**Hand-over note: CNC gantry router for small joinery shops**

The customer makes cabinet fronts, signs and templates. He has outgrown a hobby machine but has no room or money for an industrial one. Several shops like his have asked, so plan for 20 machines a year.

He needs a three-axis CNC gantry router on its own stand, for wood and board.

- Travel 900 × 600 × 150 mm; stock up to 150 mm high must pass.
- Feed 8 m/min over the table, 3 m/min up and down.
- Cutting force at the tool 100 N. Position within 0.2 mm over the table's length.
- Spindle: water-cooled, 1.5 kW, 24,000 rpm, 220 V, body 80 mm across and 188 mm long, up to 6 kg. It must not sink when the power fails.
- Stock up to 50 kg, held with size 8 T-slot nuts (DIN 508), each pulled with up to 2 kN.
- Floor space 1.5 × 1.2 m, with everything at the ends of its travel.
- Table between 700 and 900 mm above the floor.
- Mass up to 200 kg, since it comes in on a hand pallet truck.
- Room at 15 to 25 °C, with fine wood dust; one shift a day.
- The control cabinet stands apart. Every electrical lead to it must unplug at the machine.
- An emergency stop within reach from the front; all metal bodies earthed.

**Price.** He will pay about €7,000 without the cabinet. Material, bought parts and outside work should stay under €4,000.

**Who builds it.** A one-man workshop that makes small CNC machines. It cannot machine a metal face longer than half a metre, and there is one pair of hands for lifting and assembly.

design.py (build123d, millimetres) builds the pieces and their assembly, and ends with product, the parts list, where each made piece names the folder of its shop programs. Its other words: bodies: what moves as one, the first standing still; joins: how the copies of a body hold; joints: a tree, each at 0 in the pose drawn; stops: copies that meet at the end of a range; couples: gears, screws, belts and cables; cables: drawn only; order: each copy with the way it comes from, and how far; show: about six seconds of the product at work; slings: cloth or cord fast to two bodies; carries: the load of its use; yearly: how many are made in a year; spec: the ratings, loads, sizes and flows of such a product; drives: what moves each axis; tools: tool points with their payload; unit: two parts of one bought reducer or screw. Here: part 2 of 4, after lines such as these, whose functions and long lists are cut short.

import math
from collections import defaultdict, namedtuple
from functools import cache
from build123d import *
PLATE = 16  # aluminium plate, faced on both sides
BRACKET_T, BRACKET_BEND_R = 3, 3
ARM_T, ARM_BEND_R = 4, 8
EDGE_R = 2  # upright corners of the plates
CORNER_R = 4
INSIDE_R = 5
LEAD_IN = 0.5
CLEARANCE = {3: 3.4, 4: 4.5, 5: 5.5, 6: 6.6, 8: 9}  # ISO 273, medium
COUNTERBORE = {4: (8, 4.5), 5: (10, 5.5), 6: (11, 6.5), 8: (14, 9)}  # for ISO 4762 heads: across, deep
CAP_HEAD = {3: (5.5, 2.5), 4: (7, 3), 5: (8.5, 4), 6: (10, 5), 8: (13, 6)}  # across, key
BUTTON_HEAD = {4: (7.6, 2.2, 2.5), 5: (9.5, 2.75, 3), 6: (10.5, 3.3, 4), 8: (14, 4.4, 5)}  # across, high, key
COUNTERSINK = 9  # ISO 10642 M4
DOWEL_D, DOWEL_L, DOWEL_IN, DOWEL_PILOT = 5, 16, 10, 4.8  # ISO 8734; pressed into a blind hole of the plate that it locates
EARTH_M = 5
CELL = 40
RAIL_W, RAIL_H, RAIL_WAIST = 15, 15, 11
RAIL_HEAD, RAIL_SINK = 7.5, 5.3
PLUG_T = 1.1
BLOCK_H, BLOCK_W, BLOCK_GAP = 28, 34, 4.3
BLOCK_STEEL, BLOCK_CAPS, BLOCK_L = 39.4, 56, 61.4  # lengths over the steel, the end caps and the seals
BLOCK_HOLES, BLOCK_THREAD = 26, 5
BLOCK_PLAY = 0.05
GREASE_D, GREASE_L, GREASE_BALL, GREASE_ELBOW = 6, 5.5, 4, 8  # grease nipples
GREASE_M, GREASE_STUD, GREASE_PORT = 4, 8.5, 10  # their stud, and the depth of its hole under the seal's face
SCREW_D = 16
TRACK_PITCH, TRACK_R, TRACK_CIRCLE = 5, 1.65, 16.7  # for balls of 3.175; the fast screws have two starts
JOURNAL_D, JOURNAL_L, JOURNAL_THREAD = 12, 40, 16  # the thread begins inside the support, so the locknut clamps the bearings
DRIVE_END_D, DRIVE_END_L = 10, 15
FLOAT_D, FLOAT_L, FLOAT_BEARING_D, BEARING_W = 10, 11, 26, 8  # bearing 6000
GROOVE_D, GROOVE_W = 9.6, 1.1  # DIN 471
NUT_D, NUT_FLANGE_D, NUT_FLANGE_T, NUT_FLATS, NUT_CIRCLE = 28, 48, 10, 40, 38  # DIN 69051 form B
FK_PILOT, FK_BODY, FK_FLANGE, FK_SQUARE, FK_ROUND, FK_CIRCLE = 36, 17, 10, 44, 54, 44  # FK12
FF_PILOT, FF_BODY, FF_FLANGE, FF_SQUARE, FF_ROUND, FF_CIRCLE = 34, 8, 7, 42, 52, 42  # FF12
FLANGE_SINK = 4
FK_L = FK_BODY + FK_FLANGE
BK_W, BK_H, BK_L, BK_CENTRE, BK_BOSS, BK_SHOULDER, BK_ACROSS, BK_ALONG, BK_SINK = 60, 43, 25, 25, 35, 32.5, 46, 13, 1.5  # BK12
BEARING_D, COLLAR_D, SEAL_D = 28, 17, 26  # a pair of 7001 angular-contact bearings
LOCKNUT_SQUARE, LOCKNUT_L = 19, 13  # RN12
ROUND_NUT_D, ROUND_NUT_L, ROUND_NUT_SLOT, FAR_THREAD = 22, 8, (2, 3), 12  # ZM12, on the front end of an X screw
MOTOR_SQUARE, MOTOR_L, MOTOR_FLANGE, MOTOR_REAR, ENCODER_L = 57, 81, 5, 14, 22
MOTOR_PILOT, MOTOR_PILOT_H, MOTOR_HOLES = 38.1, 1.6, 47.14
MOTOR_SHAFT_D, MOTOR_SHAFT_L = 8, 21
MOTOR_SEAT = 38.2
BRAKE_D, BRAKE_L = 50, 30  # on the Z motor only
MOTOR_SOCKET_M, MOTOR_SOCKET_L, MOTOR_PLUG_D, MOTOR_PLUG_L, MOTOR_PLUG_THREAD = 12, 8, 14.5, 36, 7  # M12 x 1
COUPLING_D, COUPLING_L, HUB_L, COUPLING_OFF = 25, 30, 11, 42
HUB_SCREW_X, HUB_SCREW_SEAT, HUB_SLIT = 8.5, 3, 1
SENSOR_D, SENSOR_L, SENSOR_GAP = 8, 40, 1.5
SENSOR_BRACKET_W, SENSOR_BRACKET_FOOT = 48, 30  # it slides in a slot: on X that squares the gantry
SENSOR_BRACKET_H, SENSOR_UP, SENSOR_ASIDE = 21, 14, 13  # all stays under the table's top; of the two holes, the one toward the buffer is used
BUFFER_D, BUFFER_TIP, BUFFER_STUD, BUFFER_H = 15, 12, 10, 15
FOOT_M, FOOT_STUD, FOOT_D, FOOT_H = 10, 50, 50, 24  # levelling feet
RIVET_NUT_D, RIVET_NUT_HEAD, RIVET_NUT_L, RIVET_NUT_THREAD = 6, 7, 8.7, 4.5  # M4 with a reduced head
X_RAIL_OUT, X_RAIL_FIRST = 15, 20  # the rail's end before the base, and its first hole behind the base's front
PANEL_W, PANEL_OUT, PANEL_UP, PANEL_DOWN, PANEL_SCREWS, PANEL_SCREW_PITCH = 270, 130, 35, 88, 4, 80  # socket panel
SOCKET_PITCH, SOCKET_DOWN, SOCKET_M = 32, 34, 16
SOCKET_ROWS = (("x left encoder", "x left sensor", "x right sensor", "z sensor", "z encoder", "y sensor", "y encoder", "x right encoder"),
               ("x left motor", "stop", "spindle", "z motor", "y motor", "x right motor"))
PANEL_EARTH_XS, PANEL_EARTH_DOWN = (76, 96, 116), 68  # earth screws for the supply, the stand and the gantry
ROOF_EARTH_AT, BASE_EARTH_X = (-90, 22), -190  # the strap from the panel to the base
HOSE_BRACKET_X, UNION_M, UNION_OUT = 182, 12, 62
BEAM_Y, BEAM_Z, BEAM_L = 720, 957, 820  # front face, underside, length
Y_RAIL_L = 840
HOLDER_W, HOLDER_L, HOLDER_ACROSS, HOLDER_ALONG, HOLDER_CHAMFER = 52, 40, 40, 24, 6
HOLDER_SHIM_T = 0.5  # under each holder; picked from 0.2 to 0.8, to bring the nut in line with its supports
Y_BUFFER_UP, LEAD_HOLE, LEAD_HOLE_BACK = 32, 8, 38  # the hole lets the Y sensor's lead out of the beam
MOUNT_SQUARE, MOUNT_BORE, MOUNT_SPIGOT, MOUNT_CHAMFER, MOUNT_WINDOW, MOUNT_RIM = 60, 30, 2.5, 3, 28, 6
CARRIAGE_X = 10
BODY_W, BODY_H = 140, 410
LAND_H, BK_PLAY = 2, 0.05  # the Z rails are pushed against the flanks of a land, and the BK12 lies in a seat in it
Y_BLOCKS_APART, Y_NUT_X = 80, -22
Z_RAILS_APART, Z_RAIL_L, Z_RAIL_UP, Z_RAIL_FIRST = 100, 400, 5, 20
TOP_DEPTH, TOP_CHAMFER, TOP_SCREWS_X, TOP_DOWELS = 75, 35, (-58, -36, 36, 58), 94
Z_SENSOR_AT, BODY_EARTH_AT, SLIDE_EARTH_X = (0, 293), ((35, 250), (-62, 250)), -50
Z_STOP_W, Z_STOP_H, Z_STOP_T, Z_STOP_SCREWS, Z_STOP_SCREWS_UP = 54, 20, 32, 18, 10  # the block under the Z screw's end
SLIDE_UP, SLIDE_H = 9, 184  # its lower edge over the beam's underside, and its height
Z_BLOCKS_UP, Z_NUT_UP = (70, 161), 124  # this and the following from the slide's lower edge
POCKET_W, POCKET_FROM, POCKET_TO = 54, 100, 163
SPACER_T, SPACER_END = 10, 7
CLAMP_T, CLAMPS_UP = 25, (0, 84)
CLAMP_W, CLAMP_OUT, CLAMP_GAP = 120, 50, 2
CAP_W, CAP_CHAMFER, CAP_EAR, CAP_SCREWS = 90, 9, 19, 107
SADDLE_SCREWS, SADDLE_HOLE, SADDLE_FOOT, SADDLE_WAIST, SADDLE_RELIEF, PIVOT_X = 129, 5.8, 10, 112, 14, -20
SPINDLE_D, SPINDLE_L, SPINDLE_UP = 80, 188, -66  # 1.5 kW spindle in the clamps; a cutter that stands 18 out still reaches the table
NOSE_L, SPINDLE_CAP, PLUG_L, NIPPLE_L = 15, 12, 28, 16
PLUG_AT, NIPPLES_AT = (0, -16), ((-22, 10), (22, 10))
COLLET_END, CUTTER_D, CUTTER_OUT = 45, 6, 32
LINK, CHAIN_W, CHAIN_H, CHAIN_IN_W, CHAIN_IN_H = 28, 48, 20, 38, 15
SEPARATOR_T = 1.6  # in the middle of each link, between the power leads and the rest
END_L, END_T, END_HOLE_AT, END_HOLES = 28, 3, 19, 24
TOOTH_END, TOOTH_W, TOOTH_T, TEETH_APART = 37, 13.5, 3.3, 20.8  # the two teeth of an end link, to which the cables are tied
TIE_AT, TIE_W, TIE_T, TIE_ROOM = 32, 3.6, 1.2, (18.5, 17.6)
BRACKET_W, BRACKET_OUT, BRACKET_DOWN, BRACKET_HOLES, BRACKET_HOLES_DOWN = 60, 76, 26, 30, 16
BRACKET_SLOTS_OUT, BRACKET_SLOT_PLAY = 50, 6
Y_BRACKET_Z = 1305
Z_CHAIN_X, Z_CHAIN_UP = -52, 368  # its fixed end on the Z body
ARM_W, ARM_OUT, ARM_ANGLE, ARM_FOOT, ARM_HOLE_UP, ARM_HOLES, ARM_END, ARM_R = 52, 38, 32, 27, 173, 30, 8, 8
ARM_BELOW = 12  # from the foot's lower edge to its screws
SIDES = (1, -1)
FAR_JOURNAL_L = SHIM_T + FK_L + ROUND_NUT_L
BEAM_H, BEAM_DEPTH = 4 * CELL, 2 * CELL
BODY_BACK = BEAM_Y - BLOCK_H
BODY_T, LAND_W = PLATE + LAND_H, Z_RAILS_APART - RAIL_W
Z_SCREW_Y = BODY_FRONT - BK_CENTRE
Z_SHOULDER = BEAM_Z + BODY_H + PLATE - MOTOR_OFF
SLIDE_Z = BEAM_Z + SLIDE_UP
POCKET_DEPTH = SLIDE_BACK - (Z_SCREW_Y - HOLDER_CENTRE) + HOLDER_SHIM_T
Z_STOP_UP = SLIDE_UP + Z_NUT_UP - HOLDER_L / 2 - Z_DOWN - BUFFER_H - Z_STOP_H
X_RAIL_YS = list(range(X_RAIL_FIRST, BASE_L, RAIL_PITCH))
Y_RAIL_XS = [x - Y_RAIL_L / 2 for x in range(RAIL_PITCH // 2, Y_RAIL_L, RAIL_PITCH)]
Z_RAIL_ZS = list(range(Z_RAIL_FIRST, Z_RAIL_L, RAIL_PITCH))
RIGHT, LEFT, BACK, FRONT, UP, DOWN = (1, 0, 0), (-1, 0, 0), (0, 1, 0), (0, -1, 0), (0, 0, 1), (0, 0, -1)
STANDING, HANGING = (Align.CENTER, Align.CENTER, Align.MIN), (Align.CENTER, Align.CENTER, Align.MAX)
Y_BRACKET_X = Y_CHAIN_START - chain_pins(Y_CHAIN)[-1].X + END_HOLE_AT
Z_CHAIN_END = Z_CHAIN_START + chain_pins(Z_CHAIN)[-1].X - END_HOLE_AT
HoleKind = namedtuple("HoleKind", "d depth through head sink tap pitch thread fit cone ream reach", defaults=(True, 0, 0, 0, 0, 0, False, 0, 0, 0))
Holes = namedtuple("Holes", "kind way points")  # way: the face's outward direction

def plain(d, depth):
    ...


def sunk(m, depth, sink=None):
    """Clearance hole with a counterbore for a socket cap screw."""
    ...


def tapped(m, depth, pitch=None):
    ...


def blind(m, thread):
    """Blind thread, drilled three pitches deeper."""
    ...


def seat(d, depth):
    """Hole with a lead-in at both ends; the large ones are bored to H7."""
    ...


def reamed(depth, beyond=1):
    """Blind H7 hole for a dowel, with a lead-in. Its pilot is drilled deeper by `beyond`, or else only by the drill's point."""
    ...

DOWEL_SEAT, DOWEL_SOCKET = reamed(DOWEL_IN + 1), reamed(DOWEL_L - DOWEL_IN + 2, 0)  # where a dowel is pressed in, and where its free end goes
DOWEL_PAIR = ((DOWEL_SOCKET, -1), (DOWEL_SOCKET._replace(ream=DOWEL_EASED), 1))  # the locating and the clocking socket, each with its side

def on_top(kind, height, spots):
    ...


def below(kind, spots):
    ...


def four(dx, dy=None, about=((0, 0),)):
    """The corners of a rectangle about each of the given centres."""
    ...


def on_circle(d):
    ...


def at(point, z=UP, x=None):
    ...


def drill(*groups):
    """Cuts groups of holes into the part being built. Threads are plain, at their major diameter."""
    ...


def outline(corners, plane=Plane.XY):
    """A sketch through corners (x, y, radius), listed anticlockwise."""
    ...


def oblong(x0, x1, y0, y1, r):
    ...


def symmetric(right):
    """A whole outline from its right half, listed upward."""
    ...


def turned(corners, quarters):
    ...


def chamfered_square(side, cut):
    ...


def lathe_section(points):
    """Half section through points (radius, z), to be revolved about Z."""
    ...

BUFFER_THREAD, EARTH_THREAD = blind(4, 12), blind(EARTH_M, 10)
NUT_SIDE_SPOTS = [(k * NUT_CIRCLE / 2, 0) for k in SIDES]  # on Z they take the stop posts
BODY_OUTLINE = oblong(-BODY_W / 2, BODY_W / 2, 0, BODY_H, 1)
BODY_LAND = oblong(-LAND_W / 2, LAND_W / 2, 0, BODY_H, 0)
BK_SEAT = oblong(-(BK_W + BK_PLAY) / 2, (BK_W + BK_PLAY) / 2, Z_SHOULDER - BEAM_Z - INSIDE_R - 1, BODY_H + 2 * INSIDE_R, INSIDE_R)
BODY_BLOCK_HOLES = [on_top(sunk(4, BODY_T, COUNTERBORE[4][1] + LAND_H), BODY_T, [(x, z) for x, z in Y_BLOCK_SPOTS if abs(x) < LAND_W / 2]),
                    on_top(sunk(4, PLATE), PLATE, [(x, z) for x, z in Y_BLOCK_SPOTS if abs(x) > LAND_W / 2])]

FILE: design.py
BODY_HOLDER_HOLES = on_top(sunk(5, BODY_T, COUNTERBORE[5][1] + LAND_H), BODY_T, four(HOLDER_ALONG, HOLDER_ACROSS, [(Y_NUT_X, BEAM_H / 2)]))
BODY_RAIL_THREADS = on_top(tapped(4, PLATE), PLATE, [(k * Z_RAILS_APART / 2, Z_RAIL_UP + z) for k in SIDES for z in Z_RAIL_ZS])
BODY_SUPPORT_THREADS = on_top(tapped(6, PLATE), PLATE, four(BK_ACROSS, BK_ALONG, [(0, Z_SHOULDER + BK_L / 2 - BEAM_Z)]))
BODY_BRACKET_THREADS = on_top(tapped(5, BODY_T), BODY_T, [(Y_BRACKET_X - CARRIAGE_X + k * BRACKET_HOLES / 2, Y_BRACKET_Z - BRACKET_HOLES_DOWN - BEAM_Z) for k in SIDES])
BODY_CHAIN_THREADS = below(blind(4, 9), [(Z_CHAIN_X + k * END_HOLES / 2, Z_CHAIN_UP) for k in SIDES])
BODY_SENSOR_HOLE = on_top(tapped(SENSOR_D, BODY_T, 1), BODY_T, [Z_SENSOR_AT])
BODY_STOP_THREADS = on_top(tapped(6, BODY_T), BODY_T, [(k * Z_STOP_SCREWS / 2, Z_STOP_UP + Z_STOP_SCREWS_UP) for k in SIDES])
BODY_EARTH_THREADS = below(EARTH_THREAD, BODY_EARTH_AT)
BODY_TOP_THREADS = Holes(blind(6, 17), BACK, [(x, BODY_H, PLATE / 2) for x in TOP_SCREWS_X])
BODY_TOP_DOWELS = [Holes(kind, BACK, [(k * TOP_DOWELS / 2, BODY_H, PLATE / 2)]) for kind, k in DOWEL_PAIR]
BODY_EDGE_THREADS = [Holes(BUFFER_THREAD, RIGHT, [(BODY_W / 2, BEAM_H / 2 + Y_BUFFER_UP, PLATE / 2)]), Holes(BUFFER_THREAD, LEFT, [(-BODY_W / 2, BEAM_H / 2, PLATE / 2)])]
BODY_HOLES = [*BODY_BLOCK_HOLES, BODY_HOLDER_HOLES, BODY_RAIL_THREADS, BODY_SUPPORT_THREADS, BODY_BRACKET_THREADS, BODY_CHAIN_THREADS, BODY_SENSOR_HOLE, BODY_STOP_THREADS,
              BODY_EARTH_THREADS, BODY_TOP_THREADS, *BODY_TOP_DOWELS, *BODY_EDGE_THREADS]


def make_z_body():
    with BuildPart() as body:
        extrude(outline(BODY_OUTLINE), PLATE)
        extrude(outline(BODY_LAND), BODY_T)
        extrude(outline(BK_SEAT, Plane.XY.offset(PLATE)), LAND_H, mode=Mode.SUBTRACT)
        drill(*BODY_HOLES)
    return body.part


Z_STOP_OUTLINE = oblong(-Z_STOP_W / 2, Z_STOP_W / 2, 0, Z_STOP_H, EDGE_R)
Z_STOP_HOLES = on_top(sunk(6, Z_STOP_T), Z_STOP_T, [(k * Z_STOP_SCREWS / 2, Z_STOP_SCREWS_UP) for k in SIDES])
Z_STOP_BUFFER_THREADS = Holes(BUFFER_THREAD, BACK, [(x, Z_STOP_H, BK_CENTRE - LAND_H) for x, _ in NUT_SIDE_SPOTS])


def make_z_stop_block():
    with BuildPart() as block:
        extrude(outline(Z_STOP_OUTLINE), Z_STOP_T)
        drill(Z_STOP_HOLES, Z_STOP_BUFFER_THREADS)
    return block.part


# Top plate: origin on the screw's axis
TOP_BACK = BODY_BACK - Z_SCREW_Y
TOP_OUTLINE = symmetric([(BODY_W / 2 - TOP_CHAMFER, TOP_BACK - TOP_DEPTH, 10), (BODY_W / 2, TOP_BACK - TOP_DEPTH + TOP_CHAMFER, 10), (BODY_W / 2, TOP_BACK, EDGE_R)])
TOP_BODY_HOLES = on_top(sunk(6, PLATE), PLATE, [(x, TOP_BACK - PLATE / 2) for x in TOP_SCREWS_X])
TOP_DOWEL_HOLES = below(DOWEL_SEAT, [(k * TOP_DOWELS / 2, TOP_BACK - PLATE / 2) for k in SIDES])
TOP_HOLES = [TOP_BODY_HOLES, TOP_DOWEL_HOLES, below(seat(MOTOR_SEAT, PLATE), [(0, 0)]), below(tapped(5, PLATE), four(MOTOR_HOLES))]  # NEMA 23


def make_top_plate():
    with BuildPart() as plate:
        extrude(outline(TOP_OUTLINE), PLATE)
        drill(*TOP_HOLES)
    return plate.part


SLIDE_OUTLINE = oblong(-BODY_W / 2, BODY_W / 2, 0, SLIDE_H, EDGE_R)
SLIDE_POCKET = oblong(-POCKET_W / 2, POCKET_W / 2, POCKET_FROM, POCKET_TO, INSIDE_R)
SLIDE_BLOCK_HOLES = on_top(sunk(4, PLATE, 5.3), PLATE, four(BLOCK_HOLES, about=[(k * Z_RAILS_APART / 2, z) for k in SIDES for z in Z_BLOCKS_UP]))
SLIDE_HOLDER_HOLES = on_top(sunk(5, PLATE, 5), PLATE, four(HOLDER_ACROSS, HOLDER_ALONG, [(0, Z_NUT_UP)]))
SLIDE_CLAMP_THREADS = on_top(tapped(5, PLATE), PLATE, [(k * SADDLE_SCREWS / 2, z + CLAMP_T / 2) for k in SIDES for z in CLAMPS_UP])
SLIDE_PIVOT = on_top(DOWEL_SEAT, PLATE, [(PIVOT_X, CLAMPS_UP[0] + CLAMP_T / 2)])
SLIDE_ARM_THREADS = on_top(tapped(6, PLATE), PLATE, [(k * ARM_HOLES / 2, ARM_HOLE_UP) for k in SIDES])
SLIDE_EARTH_THREAD = Holes(EARTH_THREAD, BACK, [(SLIDE_EARTH_X, SLIDE_H, PLATE / 2)])
SLIDE_HOLES = [SLIDE_BLOCK_HOLES, SLIDE_HOLDER_HOLES, SLIDE_CLAMP_THREADS, SLIDE_PIVOT, SLIDE_ARM_THREADS, SLIDE_EARTH_THREAD]


def make_slide_plate():
    with BuildPart() as plate:
        extrude(outline(SLIDE_OUTLINE), PLATE)
        extrude(outline(SLIDE_POCKET), POCKET_DEPTH, mode=Mode.SUBTRACT)
        drill(*SLIDE_HOLES)
    return plate.part


HOLDER_SHIM_OUTLINE = oblong(-HOLDER_W / 2, HOLDER_W / 2, -HOLDER_L / 2, HOLDER_L / 2, CORNER_R)
HOLDER_SHIM_HOLES = on_top(plain(CLEARANCE[5], HOLDER_SHIM_T), HOLDER_SHIM_T, four(HOLDER_ACROSS, HOLDER_ALONG))


def make_holder_shim():
    with BuildPart() as shim:
        extrude(outline(HOLDER_SHIM_OUTLINE), HOLDER_SHIM_T)
        drill(HOLDER_SHIM_HOLES)
    return shim.part


SPACER_OUTLINE = oblong(-BLOCK_W / 2 - 1, BLOCK_W / 2 + 1, Z_BLOCKS_UP[0] - BLOCK_HOLES / 2 - SPACER_END, Z_BLOCKS_UP[1] + BLOCK_HOLES / 2 + SPACER_END, EDGE_R)
SPACER_HOLES = on_top(plain(CLEARANCE[4], SPACER_T), SPACER_T, four(BLOCK_HOLES, about=[(0, z) for z in Z_BLOCKS_UP]))


def make_slide_spacer():
    with BuildPart() as spacer:
        extrude(outline(SPACER_OUTLINE), SPACER_T)
        drill(SPACER_HOLES)
    return spacer.part


# Clamp halves: origin on the spindle's axis; the bore takes a spindle body of 80, and the cap's screws are tightened to 4 N m
CLAMP_INSIDE_R, SADDLE_STEP = 3.5, CLAMP_OUT - SADDLE_FOOT
SADDLE_OUTLINE = symmetric([(CLAMP_W / 2, CLAMP_GAP / 2, EDGE_R), (CLAMP_W / 2, SADDLE_STEP - SADDLE_RELIEF, EDGE_R),
                            (SADDLE_WAIST / 2, SADDLE_STEP - SADDLE_RELIEF + (CLAMP_W - SADDLE_WAIST) / 2, CLAMP_INSIDE_R), (SADDLE_WAIST / 2, SADDLE_STEP, CLAMP_INSIDE_R),
                            (BODY_W / 2, SADDLE_STEP, 1), (BODY_W / 2, CLAMP_OUT, 1)])
SADDLE_FOOT_HOLES = Holes(plain(SADDLE_HOLE, SADDLE_FOOT), BACK, [(k * SADDLE_SCREWS / 2, CLAMP_OUT, CLAMP_T / 2) for k in SIDES])  # ISO 273, coarse
SADDLE_PIVOT = Holes(reamed(DOWEL_SOCKET.reach), BACK, [(PIVOT_X, CLAMP_OUT, CLAMP_T / 2)])
SADDLE_CAP_THREADS = Holes(blind(6, 16), FRONT, [(k * CAP_SCREWS / 2, CLAMP_GAP / 2, CLAMP_T / 2) for k in SIDES])
CAP_SHOULDER = -CLAMP_GAP / 2 - CAP_EAR
CAP_OUTLINE = symmetric([(CAP_W / 2 - CAP_CHAMFER, -CLAMP_OUT, EDGE_R), (CAP_W / 2, CAP_CHAMFER - CLAMP_OUT, EDGE_R), (CAP_W / 2, CAP_SHOULDER, CLAMP_INSIDE_R),
                         (CLAMP_W / 2, CAP_SHOULDER, EDGE_R), (CLAMP_W / 2, -CLAMP_GAP / 2, EDGE_R)])
CAP_HOLES = Holes(plain(CLEARANCE[6], CAP_EAR), FRONT, [(k * CAP_SCREWS / 2, CAP_SHOULDER, CLAMP_T / 2) for k in SIDES])
CLAMP_BORE = on_top(seat(SPINDLE_D, CLAMP_T), CLAMP_T, [(0, 0)])


def make_clamp_saddle():
    with BuildPart() as saddle:
        extrude(outline(SADDLE_OUTLINE), CLAMP_T)
        drill(SADDLE_FOOT_HOLES, SADDLE_PIVOT, SADDLE_CAP_THREADS, CLAMP_BORE)
    return saddle.part


def make_clamp_cap():
    with BuildPart() as cap:
        extrude(outline(CAP_OUTLINE), CLAMP_T)
        drill(CAP_HOLES, CLAMP_BORE)
    return cap.part


# ================================================================ bent sheet
BRACKET_OUTER_R, ARM_OUTER_R = BRACKET_BEND_R + BRACKET_T, ARM_BEND_R + ARM_T
# Angle brackets: origin where the back of the screwed leg meets the top of the other
BRACKET_SLOTS = [(BRACKET_SLOTS_OUT + k * END_HOLES / 2, 0) for k in SIDES]
UNION_HOLES = on_top(plain(UNION_M + 0.2, BRACKET_T), 0, [(UNION_OUT, k * BRACKET_HOLES / 2) for k in SIDES])
SENSOR_HOLES = on_top(plain(SENSOR_D + 0.2, BRACKET_T), 0, [(SENSOR_UP, k * SENSOR_ASIDE) for k in SIDES])
CHAIN_BRACKET_HOLES, HOSE_BRACKET_HOLES, SENSOR_BRACKET_HOLES = [Holes(plain(CLEARANCE[m], BRACKET_T), RIGHT, [(BRACKET_T, k * BRACKET_HOLES / 2, -down) for k in SIDES])
                                                                 for m, down in ((5, BRACKET_HOLES_DOWN), (6, BRACKET_HOLES_DOWN), (6, CELL / 2))]


def angle_bracket(width, down, out, *holes):
    section = [(0, -down, 0), (BRACKET_T, -down, 0), (BRACKET_T, -BRACKET_T, BRACKET_BEND_R), (out, -BRACKET_T, 0), (out, 0, 0), (0, 0, BRACKET_OUTER_R)]
    with BuildPart() as bracket:
        extrude(outline(section, Plane.XZ), width / 2, both=True)
        fillet(bracket.edges().filter_by(Axis.Z).group_by(Axis.X)[-1] + bracket.edges().filter_by(Axis.X).group_by(Axis.Z)[0], CORNER_R)
        drill(*holes)
    return bracket.part


def make_chain_bracket():
    with BuildPart() as bracket:
        add(angle_bracket(BRACKET_W, BRACKET_DOWN, BRACKET_OUT, CHAIN_BRACKET_HOLES))
        with BuildSketch():
            with Locations(*BRACKET_SLOTS):
                SlotCenterToCenter(BRACKET_SLOT_PLAY, CLEARANCE[4])
        extrude(amount=-BRACKET_T, mode=Mode.SUBTRACT)
    return bracket.part


def make_hose_bracket():
    return angle_bracket(BRACKET_W, BRACKET_DOWN, BRACKET_OUT, HOSE_BRACKET_HOLES, UNION_HOLES)


def make_sensor_bracket():
    return angle_bracket(SENSOR_BRACKET_W, SENSOR_BRACKET_FOOT, SENSOR_BRACKET_H, SENSOR_BRACKET_HOLES, SENSOR_HOLES)


# Chain arm: origin between its screws on the slide; two equal bends carry it forward and to the left
ARM_SIN, ARM_COS = math.sin(math.radians(ARM_ANGLE)), math.cos(math.radians(ARM_ANGLE))
ARM_BEND_Y = ARM_FOOT - ARM_BELOW
ARM_SLANT = (ARM_OUT - (ARM_BEND_R + ARM_OUTER_R) * (1 - ARM_COS)) / ARM_SIN
ARM_HEAD_Y = ARM_BEND_Y + (ARM_BEND_R + ARM_OUTER_R) * ARM_SIN + ARM_SLANT * ARM_COS
ARM_CHAIN_Y = Z_CHAIN_END - SLIDE_Z - ARM_HOLE_UP
ARM_SLIDE_HOLES = on_top(plain(CLEARANCE[6], ARM_T), ARM_T, [(k * ARM_HOLES / 2, 0) for k in SIDES])
ARM_CHAIN_HOLES = on_top(plain(CLEARANCE[4], ARM_T), ARM_OUT + ARM_T, [(Z_CHAIN_X + k * END_HOLES / 2, ARM_CHAIN_Y) for k in SIDES])


def make_chain_arm():
    half, top = ARM_W / 2, ARM_CHAIN_Y + ARM_END
    slope = Plane((0, ARM_BEND_Y + ARM_OUTER_R * ARM_SIN, ARM_OUTER_R * (1 - ARM_COS)), x_dir=RIGHT, z_dir=(0, -ARM_SIN, ARM_COS))
    with BuildPart() as arm:
        extrude(outline([(-half, -ARM_BELOW, ARM_R), (half, -ARM_BELOW, ARM_R), (half, ARM_BEND_Y, 0), (-half, ARM_BEND_Y, 0)]), ARM_T)
        revolve(outline(oblong(-half, half, 0, ARM_T, 0), Plane.XZ.offset(-ARM_BEND_Y)), Axis((0, ARM_BEND_Y, ARM_OUTER_R), RIGHT), ARM_ANGLE)
        extrude(outline([(-half, 0, 0), (half, 0, 0), (Z_CHAIN_X + half, ARM_SLANT, 0), (Z_CHAIN_X - half, ARM_SLANT, 0)], slope), ARM_T)
        revolve(outline(oblong(Z_CHAIN_X - half, Z_CHAIN_X + half, ARM_OUT, ARM_OUT + ARM_T, 0), Plane.XZ.offset(-ARM_HEAD_Y)), Axis((0, ARM_HEAD_Y, ARM_OUT - ARM_BEND_R), RIGHT), ARM_ANGLE)
        extrude(outline([(Z_CHAIN_X - half, ARM_HEAD_Y, 0), (Z_CHAIN_X + half, ARM_HEAD_Y, 0), (Z_CHAIN_X + half, top, CORNER_R), (Z_CHAIN_X - half, top, CORNER_R)], Plane.XY.offset(ARM_OUT)), ARM_T)
        drill(ARM_SLIDE_HOLES, ARM_CHAIN_HOLES)
    return arm.part


# Socket panel: origin at the base's lower rear edge. A foot on the rear member, a roof over the leads, and the panel that hangs from it
SOCKET_SPOTS = {use: ((column - (len(SOCKET_ROWS[0]) - 1) / 2) * SOCKET_PITCH, PANEL_OUT, -SOCKET_DOWN - row * SOCKET_PITCH) for row, uses in enumerate(SOCKET_ROWS) for column, use in enumerate(uses)}
PANEL_SOCKET_HOLES = Holes(plain(SOCKET_M + 0.2, BRACKET_T), BACK, list(SOCKET_SPOTS.values()))
PANEL_FOOT_HOLES = Holes(plain(CLEARANCE[6], BRACKET_T), BACK, [((k - (PANEL_SCREWS - 1) / 2) * PANEL_SCREW_PITCH, BRACKET_T, CELL / 2) for k in range(PANEL_SCREWS)])
PANEL_EARTH_THREADS = Holes(tapped(EARTH_M, BRACKET_T), BACK, [(x, PANEL_OUT, -PANEL_EARTH_DOWN) for x in PANEL_EARTH_XS])
ROOF_EARTH_THREAD = on_top(tapped(EARTH_M, BRACKET_T), BRACKET_T, [ROOF_EARTH_AT])


def make_socket_panel():
    inner = PANEL_OUT - BRACKET_T
    section = [(0, 0, BRACKET_OUTER_R), (inner, 0, BRACKET_BEND_R), (inner, -PANEL_DOWN, 0), (PANEL_OUT, -PANEL_DOWN, 0), (PANEL_OUT, BRACKET_T, BRACKET_OUTER_R),
               (BRACKET_T, BRACKET_T, BRACKET_BEND_R), (BRACKET_T, PANEL_UP, 0), (0, PANEL_UP, 0)]
    with BuildPart() as panel:
        extrude(outline(section, Plane.YZ), PANEL_W / 2, both=True)
        levels = panel.edges().filter_by(Axis.Y).group_by(Axis.Z)
        fillet(levels[0] + levels[-1], CORNER_R)
        drill(PANEL_SOCKET_HOLES, PANEL_FOOT_HOLES, PANEL_EARTH_THREADS, ROOF_EARTH_THREAD)
    return panel.part


# ================================================================ bought: fasteners
def socket_screw(head, m, length, key, top):
    """A screw from its head's half section; the head bears on z = 0."""
    tip = min(0.12 * m, 0.6)
    with BuildPart() as screw:
        revolve(lathe_section([(0, -length), (m / 2 - tip, -length), (m / 2, tip - length), *head, (0, top)]), Axis.Z)
        with BuildSketch(Plane.XY.offset(top)):
            RegularPolygon(key / 2, 6, major_radius=False)
        extrude(amount=-0.45 * m, mode=Mode.SUBTRACT)
    return screw.part


@cache
def make_cap_screw(m, length):
    d, key = CAP_HEAD[m]
    return socket_screw([(m / 2, 0), (d / 2, 0), (d / 2, 0.9 * m), (d / 2 - 0.1 * m, m)], m, length, key, m)


@cache
def make_button_screw(m, length):
    d, high, key = BUTTON_HEAD[m]
    return socket_screw([(m / 2, 0), (d / 2, 0), (d / 2, 0.15 * high), (0.45 * d, 0.4 * high), (0.34 * d, 0.75 * high), (0.2 * d, high)], m, length, key, high)


@cache
def make_countersunk_screw(m, length):
    return socket_screw([(m / 2, (m - COUNTERSINK) / 2), (COUNTERSINK / 2, 0)], m, length, BUTTON_HEAD[m][2], 0)


@cache
def make_nut(m, flats, high):
    with BuildPart() as nut:
        with BuildSketch():
            RegularPolygon(flats / 2, 6, major_radius=False)
        extrude(amount=high)
        revolve(lathe_section([(m / 2, 0), (flats / 2, 0), (0.6 * flats, 0.15 * high), (0.6 * flats, 0.85 * high), (flats / 2, high), (m / 2, high)]), Axis.Z, mode=Mode.INTERSECT)
    return nut.part


def make_lock_nut():
    with BuildPart() as nut:
        add(make_nut(4, 7, 3.2))
        revolve(lathe_section([(2, 3.2), (3.3, 3.2), (2.8, 5), (2, 5)]), Axis.Z)  # the nylon ring's collar
    return nut.part


def make_rivet_nut():
    r, head, neck = RIVET_NUT_D / 2, RIVET_NUT_HEAD / 2, RIVET_NUT_THREAD - RIVET_NUT_L
    with BuildPart() as nut:
        revolve(lathe_section([(2, -RIVET_NUT_L), (r, -RIVET_NUT_L), (r, r - head), (head, 0), (2.35, 0), (2.35, neck), (2, neck)]), Axis.Z)
    return nut.part


SLOT_NUT_L, SLOT_NUT_W, SLOT_NUT_T, SLOT_NUT_EDGE, SLOT_NUT_NECK, SLOT_NUT_RIB, SLOT_NUT_END = 22, 13.5, 6.4, 4, 7.8, 1.2, 8


@cache
def make_slot_nut(m):
    low = SLOT_NUT_W / 2 - (SLOT_NUT_T - SLOT_NUT_EDGE)
    half = [(low, -SLOT_NUT_T, 0), (SLOT_NUT_W / 2, -SLOT_NUT_EDGE, 0), (SLOT_NUT_W / 2, 0, 0), (SLOT_NUT_NECK / 2, 0, 0), (SLOT_NUT_NECK / 2, SLOT_NUT_RIB, 0)]
    with BuildPart() as nut:
        extrude(outline(symmetric(half), Plane.YZ.offset(-SLOT_NUT_END)), SLOT_NUT_L)
        Cylinder(m / 2, 4 * SLOT_NUT_T, mode=Mode.SUBTRACT)
    return nut.part


def make_dowel():
    with BuildPart() as dowel:
        Cylinder(DOWEL_D / 2 + 0.005, DOWEL_L, align=STANDING)  # m6
        chamfer(dowel.edges().filter_by(GeomType.CIRCLE), LEAD_IN)
    return dowel.part


def make_buffer():
    with BuildPart() as buffer:
        revolve(lathe_section([(0, -BUFFER_STUD), (2, -BUFFER_STUD), (2, 0), (BUFFER_D / 2, 0), (BUFFER_TIP / 2, BUFFER_H), (0, BUFFER_H)]), Axis.Z)
    return buffer.part


FOOT_BALL, FOOT_FLATS, FOOT_HEX, FOOT_RIM = 14, 13, 6, 4
FOOT_BALL_Z = 3 + FOOT_BALL / 2 - FOOT_H


@cache
def make_foot_stud():
    with BuildPart() as stud:
        Cylinder(FOOT_M / 2, FOOT_STUD, align=STANDING)
        chamfer(stud.edges().sort_by(Axis.Z)[-1], 0.9)
        with BuildSketch():
            RegularPolygon(FOOT_FLATS / 2, 6, major_radius=False)
        extrude(amount=-FOOT_HEX)
        with Locations((0, 0, FOOT_BALL_Z)):
            Sphere(FOOT_BALL / 2)
            Cylinder(0.29 * FOOT_BALL, -FOOT_HEX - FOOT_BALL_Z, align=STANDING)
    return stud.part


@cache
def make_foot_base():
    top = FOOT_BALL_Z + 0.24 * FOOT_BALL
    with BuildPart() as base:
        revolve(lathe_section([(0, -FOOT_H), (FOOT_D / 2, -FOOT_H), (FOOT_D / 2, FOOT_RIM - FOOT_H), (0.85 * FOOT_BALL, top - 0.2 * FOOT_BALL), (0.72 * FOOT_BALL, top), (0, top)]), Axis.Z)
        with Locations((0, 0, FOOT_BALL_Z)):
            Sphere(FOOT_BALL / 2 + 0.1, mode=Mode.SUBTRACT)
    return base.part


# ================================================================ bought: guides, along x, the rail's seat on z = 0
def rail_section(play=0):
    w, n = RAIL_W / 2 + play, RAIL_WAIST / 2 + play
    return outline(symmetric([(w, -play, 0), (w, 0.45 * RAIL_H, 0), (n, 0.58 * RAIL_H, 0), (n, 0.68 * RAIL_H, 0), (w, 0.8 * RAIL_H, 0), (w, 0.95 * RAIL_H + play, 0),
                              (w - 0.05 * RAIL_H, RAIL_H + play, 0)]), Plane.YZ)


def rail_holes(xs):
    return on_top(plain(CLEARANCE[4], RAIL_H)._replace(head=RAIL_HEAD, sink=RAIL_SINK), RAIL_H, [(x, 0) for x in xs])


X_RAIL_HOLES = rail_holes([y + X_RAIL_OUT for y in X_RAIL_YS])
Y_RAIL_HOLES = rail_holes([x + Y_RAIL_L / 2 for x in Y_RAIL_XS])
Z_RAIL_HOLES = rail_holes(Z_RAIL_ZS)
BLOCK_THREADS = on_top(HoleKind(4, BLOCK_THREAD, False), BLOCK_H, four(BLOCK_HOLES))


def make_rail(length, holes):
    with BuildPart() as rail:
        extrude(rail_section(), length)
        drill(holes)
    return rail.part


@cache
def make_rail_plug():
    """As pressed in; it is sold 0.15 larger than its hole"""
    with BuildPart() as plug:
        Cylinder(RAIL_HEAD / 2 + 0.02, PLUG_T, align=HANGING)
    return plug.part


@cache
def make_block():
    with BuildPart() as block:
        extrude(outline(oblong(-BLOCK_W / 2, BLOCK_W / 2, BLOCK_GAP, BLOCK_H, 0.6), Plane.YZ), BLOCK_STEEL / 2, both=True)
        extrude(rail_section(BLOCK_PLAY), BLOCK_L, both=True, mode=Mode.SUBTRACT)
        drill(BLOCK_THREADS)
    return block.part


GREASE_SEAT = at((-BLOCK_L / 2, 0, (RAIL_H + BLOCK_H) / 2), LEFT, UP)


def block_ends(inner, outer, shrink, port):
    """A pair of plates at the ends of a block; one has a hole for the nipple."""
    with BuildPart() as ends:
        for x in (inner / 2, -outer / 2):
            extrude(outline(oblong(shrink - BLOCK_W / 2, BLOCK_W / 2 - shrink, BLOCK_GAP, BLOCK_H - shrink, 1.5), Plane.YZ.offset(x)), (outer - inner) / 2)
        extrude(rail_section(3 * BLOCK_PLAY), BLOCK_L, both=True, mode=Mode.SUBTRACT)
        with Locations(GREASE_SEAT):
            Cylinder(port / 2, GREASE_PORT, align=HANGING, mode=Mode.SUBTRACT)
    return ends.part


@cache
def make_block_caps():
    return block_ends(BLOCK_STEEL, BLOCK_CAPS, 0.5, GREASE_M)


@cache
def make_block_seals():
    return block_ends(BLOCK_CAPS, BLOCK_L, 3.5, CLEARANCE[GREASE_M])


def nipple_head():
    with BuildPart() as head:
        Cylinder(GREASE_BALL / 3, GREASE_L - GREASE_BALL / 2, align=STANDING)
        with Locations((0, 0, GREASE_L - GREASE_BALL / 2)):
            Sphere(GREASE_BALL / 2)
    return head.part


@cache
def make_grease_nipple():
    with BuildPart() as nipple:
        with BuildSketch():
            RegularPolygon(GREASE_D / 2, 6, major_radius=False, rotation=30)
        extrude(amount=GREASE_L / 3)
        Cylinder(GREASE_M / 2, GREASE_STUD, align=HANGING)
        add(nipple_head())
    return nipple.part


def make_angled_nipple():
    """Its head looks along +x"""
    with BuildPart() as nipple:
        Box(GREASE_D, GREASE_D, GREASE_ELBOW, align=STANDING)
        Cylinder(GREASE_M / 2, GREASE_STUD, align=HANGING)
        with Locations(at((GREASE_D / 2, 0, GREASE_ELBOW - GREASE_D / 2), RIGHT)):
            add(nipple_head())
    return nipple.part


# ================================================================ bought: drives, along z; the screw's shoulder lies on z = 0 and the motor below it
def ball_track(lead):
    """One turn of the groove."""
    with BuildPart() as turn:
        with BuildLine():
            Helix(lead, lead, TRACK_CIRCLE / 2)
        with BuildSketch(Plane.XZ):
            with Locations((TRACK_CIRCLE / 2, 0)):
                Circle(TRACK_R)
        sweep(is_frenet=True)
    return turn.part


def make_ball_screw(thread, lead, far_end=None):
    """far_end: "fixed" for a second journal with a locknut, "floating" for a bearing 6000 with a circlip."""
    r, j, e, f = SCREW_D / 2, JOURNAL_D / 2, DRIVE_END_D / 2, FLOAT_D / 2
    tip, groove = -JOURNAL_L - DRIVE_END_L, thread + BEARING_W
    far = {"fixed": [(j, thread), (j, thread + FAR_JOURNAL_L - LEAD_IN), (j - LEAD_IN, thread + FAR_JOURNAL_L), (0, thread + FAR_JOURNAL_L)],
           "floating": [(f, thread), (f, groove), (GROOVE_D / 2, groove), (GROOVE_D / 2, groove + GROOVE_W), (f, groove + GROOVE_W), (f, thread + FLOAT_L - LEAD_IN),
                        (f - LEAD_IN, thread + FLOAT_L), (0, thread + FLOAT_L)],
           None: [(0, thread)]}[far_end]
    with BuildPart() as screw:
        revolve(lathe_section([(0, tip), (e - LEAD_IN, tip), (e, tip + LEAD_IN), (e, -JOURNAL_L), (j - LEAD_IN, -JOURNAL_L), (j, LEAD_IN - JOURNAL_L), (j, 0), (r - 0.8, 0), (r, 0.8),
                               (r, thread - 0.8), (r - 0.8, thread), *far]), Axis.Z)
        with Locations(*[(0, 0, z) for z in range(-lead - TRACK_PITCH, thread + TRACK_PITCH, TRACK_PITCH)]):
            add(ball_track(lead), mode=Mode.SUBTRACT)
    return screw.part


NUT_HOLES = Holes(plain(CLEARANCE[5], NUT_FLANGE_T), DOWN, [(x, y, -NUT_FLANGE_T) for x, y in on_circle(NUT_CIRCLE)])


@cache
def make_ball_nut(body):
    with BuildPart() as nut:
        with BuildSketch():
            Circle(NUT_FLANGE_D / 2)
            Rectangle(NUT_FLANGE_D, NUT_FLATS, mode=Mode.INTERSECT)
            with Locations(*NUT_SIDE_SPOTS):
                Circle(CLEARANCE[5] / 2, mode=Mode.SUBTRACT)
        extrude(amount=-NUT_FLANGE_T)
        Cylinder(NUT_D / 2 - 0.01, body, align=STANDING)
        chamfer(nut.edges().sort_by(Axis.Z)[-1], 0.8)
        Cylinder(SCREW_D / 2, 3 * body, mode=Mode.SUBTRACT)
        with Locations((0, 0, -NUT_FLANGE_T), (0, 0, body)):  # seats of the wipers
            Cylinder(SCREW_D / 2 + 3, 2, mode=Mode.SUBTRACT)
        drill(NUT_HOLES)
    return nut.part


def flange_holes(thick, circle):
    return on_top(sunk(4, thick, FLANGE_SINK), thick, on_circle(circle))


FK_HOLES, FF_HOLES = flange_holes(FK_FLANGE, FK_CIRCLE), flange_holes(FF_FLANGE, FF_CIRCLE)
BK_HOLES = Holes(sunk(6, BK_SHOULDER, BK_SINK), FRONT, [(x, BK_CENTRE - BK_SHOULDER, z) for x, z in four(BK_ACROSS, BK_ALONG, [(0, FK_FLANGE - BK_L / 2)])])
BALL_CIRCLE, BALL_D = 20, 4.8


def support_levels(length):
    """The outer end of a fixed support, and where its two bearings meet. The screw's shoulder lies at z = FK_FLANGE."""
    return FK_FLANGE - length, FK_FLANGE - length / 2

def bearing_room(length):
    """Half section of the room for the bearings and seals of a fixed support."""
    end, middle = support_levels(length)
    low, high = middle - BEARING_W, middle + BEARING_W
    return lathe_section([(0, end), (SEAL_D / 2, end), (SEAL_D / 2, low), (BEARING_D / 2, low), (BEARING_D / 2, high), (SEAL_D / 2, high), (SEAL_D / 2, FK_FLANGE), (0, FK_FLANGE)])


def flanged_housing(square, round_, flange, pilot, body, holes):
    with BuildPart() as housing:
        with BuildSketch():
            Circle(round_ / 2)
            Rectangle(square, square, mode=Mode.INTERSECT)
        extrude(amount=flange)
        Cylinder(pilot / 2 - 0.01, body, align=HANGING)
        chamfer(housing.edges().sort_by(Axis.Z)[0], LEAD_IN)
        drill(holes)
    return housing.part


@cache
def make_fk_housing():
    with BuildPart() as housing:
        add(flanged_housing(FK_SQUARE, FK_ROUND, FK_FLANGE, FK_PILOT, FK_BODY, FK_HOLES))
        revolve(bearing_room(FK_L), Axis.Z, mode=Mode.SUBTRACT)
    return housing.part


def make_bk_housing():
    shoulder, top = BK_CENTRE - BK_SHOULDER, BK_CENTRE - BK_H
    with BuildPart() as housing:
        extrude(outline(symmetric([(BK_BOSS / 2, top, 1), (BK_BOSS / 2, shoulder, 0), (BK_W / 2, shoulder, 1), (BK_W / 2, BK_CENTRE, 0)]), Plane.XY.offset(FK_FLANGE - BK_L)), BK_L)
        revolve(bearing_room(BK_L), Axis.Z, mode=Mode.SUBTRACT)
        drill(BK_HOLES)
    return housing.part


@cache
def make_outer_rings(length):
    """The outer rings of the bearing pair, with the two lip seals."""
    end, middle = support_levels(length)
    low, high, land = middle - BEARING_W, middle + BEARING_W, (BALL_CIRCLE + BALL_D) / 2 + 0.05
    lip = COLLAR_D / 2 + 0.05
    with BuildPart() as rings:
        revolve(lathe_section([(lip, end + 1), (SEAL_D / 2, end + 1), (SEAL_D / 2, low), (BEARING_D / 2, low), (BEARING_D / 2, high), (SEAL_D / 2, high), (SEAL_D / 2, FK_FLANGE - 1),
                               (lip, FK_FLANGE - 1), (lip, high), (land - 1.5, high), (land, high - 3), (land, low + 3), (land - 1.5, low), (lip, low)]), Axis.Z)
    return rings.part


@cache
def make_inner_rings(length):
    """The inner rings with their balls, between two collars."""
    end, middle = support_levels(length)
    low, high, track = middle - BEARING_W + 0.05, middle + BEARING_W - 0.05, (BALL_CIRCLE - BALL_D) / 2 + 0.6
    with BuildPart() as rings:
        revolve(lathe_section([(JOURNAL_D / 2, end), (COLLAR_D / 2, end), (COLLAR_D / 2, low - 1), (track + 0.3, low), (track, low), (track, high), (track + 0.3, high),
                               (COLLAR_D / 2, high + 1), (COLLAR_D / 2, FK_FLANGE), (JOURNAL_D / 2, FK_FLANGE)]), Axis.Z)
        with Locations(*[(0, 0, middle + k * BEARING_W / 2) for k in SIDES]):
            Torus(BALL_CIRCLE / 2, BALL_D / 2)
    return rings.part


@cache
def make_locknut():
    with BuildPart() as nut:
        with BuildSketch(Plane.XY.offset(2)):
            Rectangle(LOCKNUT_SQUARE, LOCKNUT_SQUARE)
            Circle(0.62 * LOCKNUT_SQUARE, mode=Mode.INTERSECT)
        extrude(amount=LOCKNUT_L - 2)
        Cylinder(COLLAR_D / 2, 2, align=STANDING)
        Cylinder(JOURNAL_D / 2, 3 * LOCKNUT_L, mode=Mode.SUBTRACT)
    return nut.part


def make_round_locknut():
    with BuildPart() as nut:
        revolve(lathe_section([(JOURNAL_D / 2, 0), (COLLAR_D / 2, 0), (ROUND_NUT_D / 2, LEAD_IN), (ROUND_NUT_D / 2, ROUND_NUT_L - LEAD_IN), (ROUND_NUT_D / 2 - LEAD_IN, ROUND_NUT_L),
                               (JOURNAL_D / 2, ROUND_NUT_L)]), Axis.Z)
        with PolarLocations(ROUND_NUT_D / 2, 4):  # for a hook spanner
            Box(*ROUND_NUT_SLOT, ROUND_NUT_L, align=(Align.MAX, Align.CENTER, Align.MIN), mode=Mode.SUBTRACT)
    return nut.part


def make_ff_housing():
    with BuildPart() as housing:
        add(flanged_housing(FF_SQUARE, FF_ROUND, FF_FLANGE, FF_PILOT, FF_BODY, FF_HOLES))
        Cylinder(FLOAT_BEARING_D / 2, 3 * FF_BODY, mode=Mode.SUBTRACT)
    return housing.part


def plain_ring(inside, outside, high):
    with BuildPart() as ring:
        Cylinder(outside / 2, high, align=STANDING)
        Cylinder(inside / 2, high, align=STANDING, mode=Mode.SUBTRACT)
    return ring.part


def make_floating_inner_ring():
    return plain_ring(FLOAT_D, 15.1, BEARING_W)


def make_floating_outer_ring():
    return plain_ring(15.2, FLOAT_BEARING_D, BEARING_W)


def make_circlip():
    inner, band, lug, gap, wide = GROOVE_D / 2, 1.8, 3.3, 2.4, 3
    with BuildPart() as ring:
        with BuildSketch():
            with Locations((0, 0.2 * band)):
                Circle(inner + 0.8 * band)
            with Locations(*[(k * (gap + wide) / 2, -0.6 * inner) for k in SIDES]):
                Rectangle(wide, inner + lug, align=(Align.CENTER, Align.MAX))
            Circle(inner + lug, mode=Mode.INTERSECT)
            Circle(inner, mode=Mode.SUBTRACT)
            Rectangle(gap, inner + 2 * lug, align=(Align.CENTER, Align.MAX), mode=Mode.SUBTRACT)
            with Locations(*[(k * (gap + wide) / 2, -inner - 1.2) for k in SIDES]):
                Circle(0.75, mode=Mode.SUBTRACT)
        extrude(amount=1)
    return ring.part


JAW_L, JAW_ROOT_D, SPIDER_BORE = COUPLING_L - 2 * HUB_L, 15, 11
HUB_SCREW = Holes(HoleKind(CLEARANCE[3], COUPLING_D / 2, head=6, sink=COUPLING_D / 2 - HUB_SCREW_SEAT), FRONT, [(HUB_SCREW_X, -COUPLING_D / 2, HUB_L / 2)])
HUB_THREAD = Holes(plain(3, COUPLING_D / 2), FRONT, [(HUB_SCREW_X, 0, HUB_L / 2)])


def sectors(angles, span, height):
    """Jaws of the coupling, or arms of its spider."""
    with BuildSketch(Plane.XY.offset(height)) as sketch:
        for a in angles:
            Polygon((0, 0), *[tuple(Vector(COUPLING_D, 0).rotate(Axis.Z, a + k * span / 2))[:2] for k in (-1, 1)], align=None)
        Circle(COUPLING_D / 2, mode=Mode.INTERSECT)
        Circle(JAW_ROOT_D / 2, mode=Mode.SUBTRACT)
    return sketch.sketch


@cache
def make_coupling_hub(bore):
    with BuildPart() as hub:
        add(plain_ring(bore, COUPLING_D, HUB_L))
        extrude(sectors((45, 225), 60, HUB_L), JAW_L - 0.5)
        Box(COUPLING_D / 2, HUB_SLIT, HUB_L, align=(Align.MIN, Align.CENTER, Align.MIN), mode=Mode.SUBTRACT)
        drill(HUB_SCREW, HUB_THREAD)
    return hub.part


@cache
def make_coupling_spider():
    with BuildPart() as spider:
        add(plain_ring(SPIDER_BORE, JAW_ROOT_D, JAW_L))
        extrude(sectors((0, 90, 180, 270), 30, 0), JAW_L)
    return spider.part


MOTOR_FLANGE_HOLES = Holes(plain(5.1, MOTOR_FLANGE), DOWN, [(x, y, -MOTOR_FLANGE) for x, y in four(MOTOR_HOLES)])
MOTOR_LEAD_AT, ENCODER_LEAD_AT = MOTOR_REAR / 2 - MOTOR_L, -MOTOR_L - ENCODER_L / 2
ROTOR_D = 36


def motor_section(z):
    """The motor's body, with room at its corners for the screws."""
    with BuildSketch(Plane.XY.offset(z)) as section:
        Rectangle(MOTOR_SQUARE, MOTOR_SQUARE)
        with PolarLocations(MOTOR_HOLES / math.sqrt(2) + 10, 4, start_angle=45):
            SlotCenterToCenter(20, 9.6, mode=Mode.SUBTRACT)
    return section.sketch


@cache
def make_motor_caps():
    with BuildPart() as caps:
        extrude(outline(chamfered_square(MOTOR_SQUARE, MOUNT_CHAMFER)), -MOTOR_FLANGE)
        Cylinder(MOTOR_PILOT / 2, MOTOR_PILOT_H, align=STANDING)
        extrude(motor_section(-MOTOR_L), MOTOR_REAR)
        Cylinder(MOTOR_SHAFT_D / 2 + 0.05, 2 * MOTOR_L, mode=Mode.SUBTRACT)
        with Locations(at((0, MOTOR_SQUARE / 2, MOTOR_LEAD_AT), BACK)):
            Cylinder(MOTOR_SOCKET_M / 2, MOTOR_SOCKET_L, align=STANDING)
        drill(MOTOR_FLANGE_HOLES)
    return caps.part


@cache
def make_motor_stator():
    with BuildPart() as stator:
        extrude(motor_section(MOTOR_REAR - MOTOR_L), MOTOR_L - MOTOR_REAR - MOTOR_FLANGE)
        Cylinder(ROTOR_D / 2 + 0.2, 2 * MOTOR_L, mode=Mode.SUBTRACT)
    return stator.part


@cache
def make_motor_encoder():
    with BuildPart() as cover:
        extrude(motor_section(-MOTOR_L), -ENCODER_L)
        with Locations((0, 0, -MOTOR_L)):
            Cylinder(ROTOR_D / 2, ENCODER_L - 3, align=HANGING, mode=Mode.SUBTRACT)
        with Locations(at((0, MOTOR_SQUARE / 2, ENCODER_LEAD_AT), BACK)):
            Cylinder(MOTOR_SOCKET_M / 2, MOTOR_SOCKET_L, align=STANDING)
    return cover.part


@cache
def make_motor_rotor():
    """Shaft with its flat, rotor, and the encoder's disc."""
    s, front, rear = MOTOR_SHAFT_D / 2, -MOTOR_FLANGE - 0.05, MOTOR_REAR - MOTOR_L + 0.05
    with BuildPart() as rotor:
        revolve(lathe_section([(0, ENCODER_LEAD_AT), (14, ENCODER_LEAD_AT), (14, ENCODER_LEAD_AT + 1), (s, ENCODER_LEAD_AT + 1), (s, rear), (ROTOR_D / 2, rear), (ROTOR_D / 2, front), (s, front),
                               (s, MOTOR_SHAFT_L - LEAD_IN), (s - LEAD_IN, MOTOR_SHAFT_L), (0, MOTOR_SHAFT_L)]), Axis.Z)
        with Locations((s - 0.5, 0, MOTOR_SHAFT_L)):
            Box(s, 2 * s, 15, align=(Align.MIN, Align.CENTER, Align.MAX), mode=Mode.SUBTRACT)
    return rotor.part


def make_motor_brake():
    with BuildPart() as brake:
        with Locations((0, 0, -MOTOR_L - ENCODER_L)):
            Cylinder(BRAKE_D / 2, BRAKE_L, align=HANGING)
        chamfer(brake.edges().sort_by(Axis.Z)[0], 1.5)
    return brake.part


@cache
def make_motor_plug():
    """Its screwed ring begins on z = 0, and the lead leaves at the top."""
    r, bore, ring = MOTOR_PLUG_D / 2, MOTOR_SOCKET_M / 2, MOTOR_PLUG_L / 3
    with BuildPart() as plug:
        revolve(lathe_section([(bore, 0), (r, 0), (r, ring), (bore, ring), (bore, 2 * ring), (4, MOTOR_PLUG_L), (0, MOTOR_PLUG_L), (0, MOTOR_PLUG_THREAD), (bore, MOTOR_PLUG_THREAD)]), Axis.Z)
    return plug.part


@cache
def make_sensor():
    """Its face lies on z = 0 and looks down."""
    with BuildPart() as sensor:
        Cylinder(SENSOR_D / 2, SENSOR_L, align=STANDING)
        chamfer(sensor.edges().filter_by(GeomType.CIRCLE), LEAD_IN)
    return sensor.part


# ================================================================ bought: spindle, the lower end of its body on z = 0
SHAFT_D, SHAFT_BORE, COLLET_THREAD_D, COLLET_THREAD_L, COLLET_NUT_D, COLLET_NUT_L = 20, 58, 22, 14, 28, 18  # ER16, M22 x 1.5
SHAFT_END = 5 - COLLET_END
COLLET_D, COLLET_TAIL_D, COLLET_L = 16, 10.4, 20


def make_spindle_body():
    return plain_ring(SHAFT_BORE, SPINDLE_D, SPINDLE_L)


def make_spindle_caps():
    with BuildPart() as caps:
        revolve(lathe_section([(SHAFT_D / 2 + 0.05, -NOSE_L), (26, -NOSE_L), (28, -5), (SPINDLE_D / 2 - 2, -5), (SPINDLE_D / 2 - 0.5, 0), (SHAFT_D / 2 + 0.05, 0)]), Axis.Z)
        revolve(lathe_section([(SHAFT_D / 2 + 0.05, SPINDLE_L), (SPINDLE_D / 2 - 0.5, SPINDLE_L), (SPINDLE_D / 2 - 0.5, SPINDLE_L + SPINDLE_CAP - 2), (SPINDLE_D / 2 - 2.5, SPINDLE_L + SPINDLE_CAP),
                               (0, SPINDLE_L + SPINDLE_CAP), (0, SPINDLE_L + 8), (SHAFT_D / 2 + 0.05, SPINDLE_L + 8)]), Axis.Z)
        with Locations((*PLUG_AT, SPINDLE_L + SPINDLE_CAP)):  # the lead's plug
            Cylinder(11, PLUG_L / 2, align=STANDING)
            Cylinder(8, PLUG_L, align=STANDING)
        with Locations(*[(x, y, SPINDLE_L + SPINDLE_CAP) for x, y in NIPPLES_AT]):  # water in and out
            Cylinder(6, NIPPLE_L / 2, align=STANDING)
            Cylinder(4.5, NIPPLE_L, align=STANDING)
    return caps.part


def make_spindle_shaft():
    s, t, neck = SHAFT_D / 2, COLLET_THREAD_D / 2, SHAFT_END + COLLET_THREAD_L
    with BuildPart() as shaft:
        revolve(lathe_section([(COLLET_D / 2, SHAFT_END), (t, SHAFT_END), (t, neck), (s, neck), (s, 0.05), (18, 0.05), (18, 20), (s, 20), (s, 50), (20, 50), (20, SPINDLE_L - 50), (s, SPINDLE_L - 50),
                               (s, SPINDLE_L - 15), (16, SPINDLE_L - 15), (16, SPINDLE_L - 0.05), (s, SPINDLE_L - 0.05), (s, SPINDLE_L + 6), (0, SPINDLE_L + 6),
                               (0, SHAFT_END + COLLET_L + 4), (COLLET_TAIL_D / 2, SHAFT_END + COLLET_L + 4), (COLLET_TAIL_D / 2, SHAFT_END + COLLET_L)]), Axis.Z)
        with Locations(*[(k * (s + 1), 0, neck + 5) for k in SIDES]):  # spanner flats
            Box(4, SHAFT_D, 6, mode=Mode.SUBTRACT)
    return shaft.part


def make_collet():
    with BuildPart() as collet:
        revolve(lathe_section([(CUTTER_D / 2 - 0.02, -COLLET_END), (6, -COLLET_END), (COLLET_D / 2, SHAFT_END - 1.5), (COLLET_D / 2, SHAFT_END), (COLLET_TAIL_D / 2, SHAFT_END + COLLET_L),
                               (CUTTER_D / 2 - 0.02, SHAFT_END + COLLET_L)]), Axis.Z)
        with Locations((0, 0, -COLLET_END)):
            with PolarLocations(0, 2):
                Box(COLLET_D, 0.5, COLLET_L, align=(Align.MIN, Align.CENTER, Align.MIN), mode=Mode.SUBTRACT)
            Box(0.5, COLLET_D, COLLET_L, align=STANDING, mode=Mode.SUBTRACT)
    return collet.part


def make_collet_nut():
    top = COLLET_NUT_L - COLLET_END
    with BuildPart() as nut:
        revolve(lathe_section([(6, -COLLET_END), (COLLET_NUT_D / 2 - 2, -COLLET_END), (COLLET_NUT_D / 2, 2 - COLLET_END), (COLLET_NUT_D / 2, top), (COLLET_THREAD_D / 2, top),
                               (COLLET_THREAD_D / 2, SHAFT_END - 1.5), (COLLET_D / 2, SHAFT_END - 1.5)]), Axis.Z)
        with Locations((0, 0, -COLLET_END)):
            with PolarLocations(12.5, 6):  # spanner flats
                Box(4, COLLET_NUT_D, 9, align=(Align.MIN, Align.CENTER, Align.MIN), mode=Mode.SUBTRACT)
    return nut.part


def make_cutter():
    """Straight wood cutter with two ground edges; it cuts clockwise, seen from above."""
    r, flute = CUTTER_D / 2, 22
    with BuildPart() as cutter:
        with Locations((0, 0, -COLLET_END - CUTTER_OUT)):
            Cylinder(r, CUTTER_OUT + COLLET_L, align=STANDING)
        for quarters in (0, 2):
            extrude(outline(turned([(-r, -2 * r, 0), (2 * r, -2 * r, 0), (2 * r, 0, 0), (r / 3, 0, 0)], quarters), Plane.XY.offset(-COLLET_END - CUTTER_OUT)), flute, mode=Mode.SUBTRACT)
    return cutter.part


# ================================================================ bought: drag chains; a link runs along x from pin to pin, and the chain bends toward +y
CHEEK_T, CHEEK_PLAY, PIN_D = 2.4, 0.2, 7
CHEEK_IN, CHEEK_OUT, KNUCKLE = CHAIN_IN_W / 2, CHAIN_W / 2 - CHEEK_T, CHAIN_H / 2 + CHEEK_PLAY
BAR_T = (CHAIN_H - CHAIN_IN_H) / 2


def cheeks(x, plate, inner):
    """Adds a pair of cheeks round the pin at x: the inner pair carries the pins, the outer has their eyes."""
    for side in SIDES:
        z = side * (CHEEK_IN if inner else CHEEK_OUT)
        with Locations((x, 0, z + side * CHEEK_T / 2)):
            Cylinder(CHAIN_H / 2, CHEEK_T)
        extrude(outline(plate, Plane.XY.offset(z)), side * CHEEK_T)
        with Locations((x, 0, side * (CHEEK_OUT + CHEEK_T / 2 - CHEEK_PLAY * inner))):
            Cylinder((PIN_D + CHEEK_PLAY * (not inner)) / 2, CHEEK_T, mode=Mode.ADD if inner else Mode.SUBTRACT)


@cache
def chain_link():
    h = CHAIN_H / 2
    with BuildPart() as link:
        cheeks(0, oblong(0, LINK - KNUCKLE, -h, h, 0), True)
        cheeks(LINK, oblong(KNUCKLE, LINK, -h, h, 0), False)
        with Locations(*[(LINK / 2, 0, side * (CHAIN_W + CHAIN_IN_W) / 4) for side in SIDES]):
            Box(LINK - 2 * KNUCKLE, CHAIN_H, (CHAIN_W - CHAIN_IN_W) / 2)
        with Locations((LINK / 2, BAR_T / 2 - h, 0)):  # the closed outer side
            Box(LINK - 1.2, BAR_T, CHAIN_IN_W - CHEEK_PLAY)
            Box(LINK - 2 * KNUCKLE, BAR_T, CHAIN_IN_W)
        with Locations((LINK / 2 - 2, h - BAR_T / 2, 0)):  # the inner bar
            Box(LINK / 2 - 2.4, BAR_T, CHAIN_IN_W)
        with Locations((LINK / 2 - 2, 0, 0)):  # the separator
            Box(LINK / 4, CHAIN_IN_H, SEPARATOR_T)
    return link.part


def end_holes(foot):
    return Holes(plain(CLEARANCE[4], END_T), (0, -foot, 0), [(END_HOLE_AT, foot * (CHAIN_H / 2 - END_T), k * END_HOLES / 2) for k in SIDES])


@cache
def chain_end(foot, inner):
    """End link, with its foot on the chain's inner (1) or outer (-1) side."""
    h = CHAIN_H / 2
    cheek = [(0, foot * h, 0), (0, -foot * h, 0), (KNUCKLE, -foot * h, 0), (KNUCKLE + 4, 0, 0), (END_L, 0, 0), (END_L, foot * h, 0)]
    with BuildPart() as end:
        cheeks(0, cheek[::foot], inner)
        with Locations(((KNUCKLE + END_L) / 2, foot * (h - END_T / 2), 0)):
            Box(END_L - KNUCKLE, END_T, CHAIN_W)
        with Locations(*[(TOOTH_END, foot * (h - END_T - TOOTH_T / 2), k * TEETH_APART / 2) for k in SIDES]):
            for length, width in ((TOOTH_END - END_L + 2, TOOTH_W), (2, TIE_ROOM[1])):  # each tooth, and its barb
                Box(length, TOOTH_T, width, align=(Align.MAX, Align.CENTER, Align.CENTER))
        drill(end_holes(foot))
    return end.part
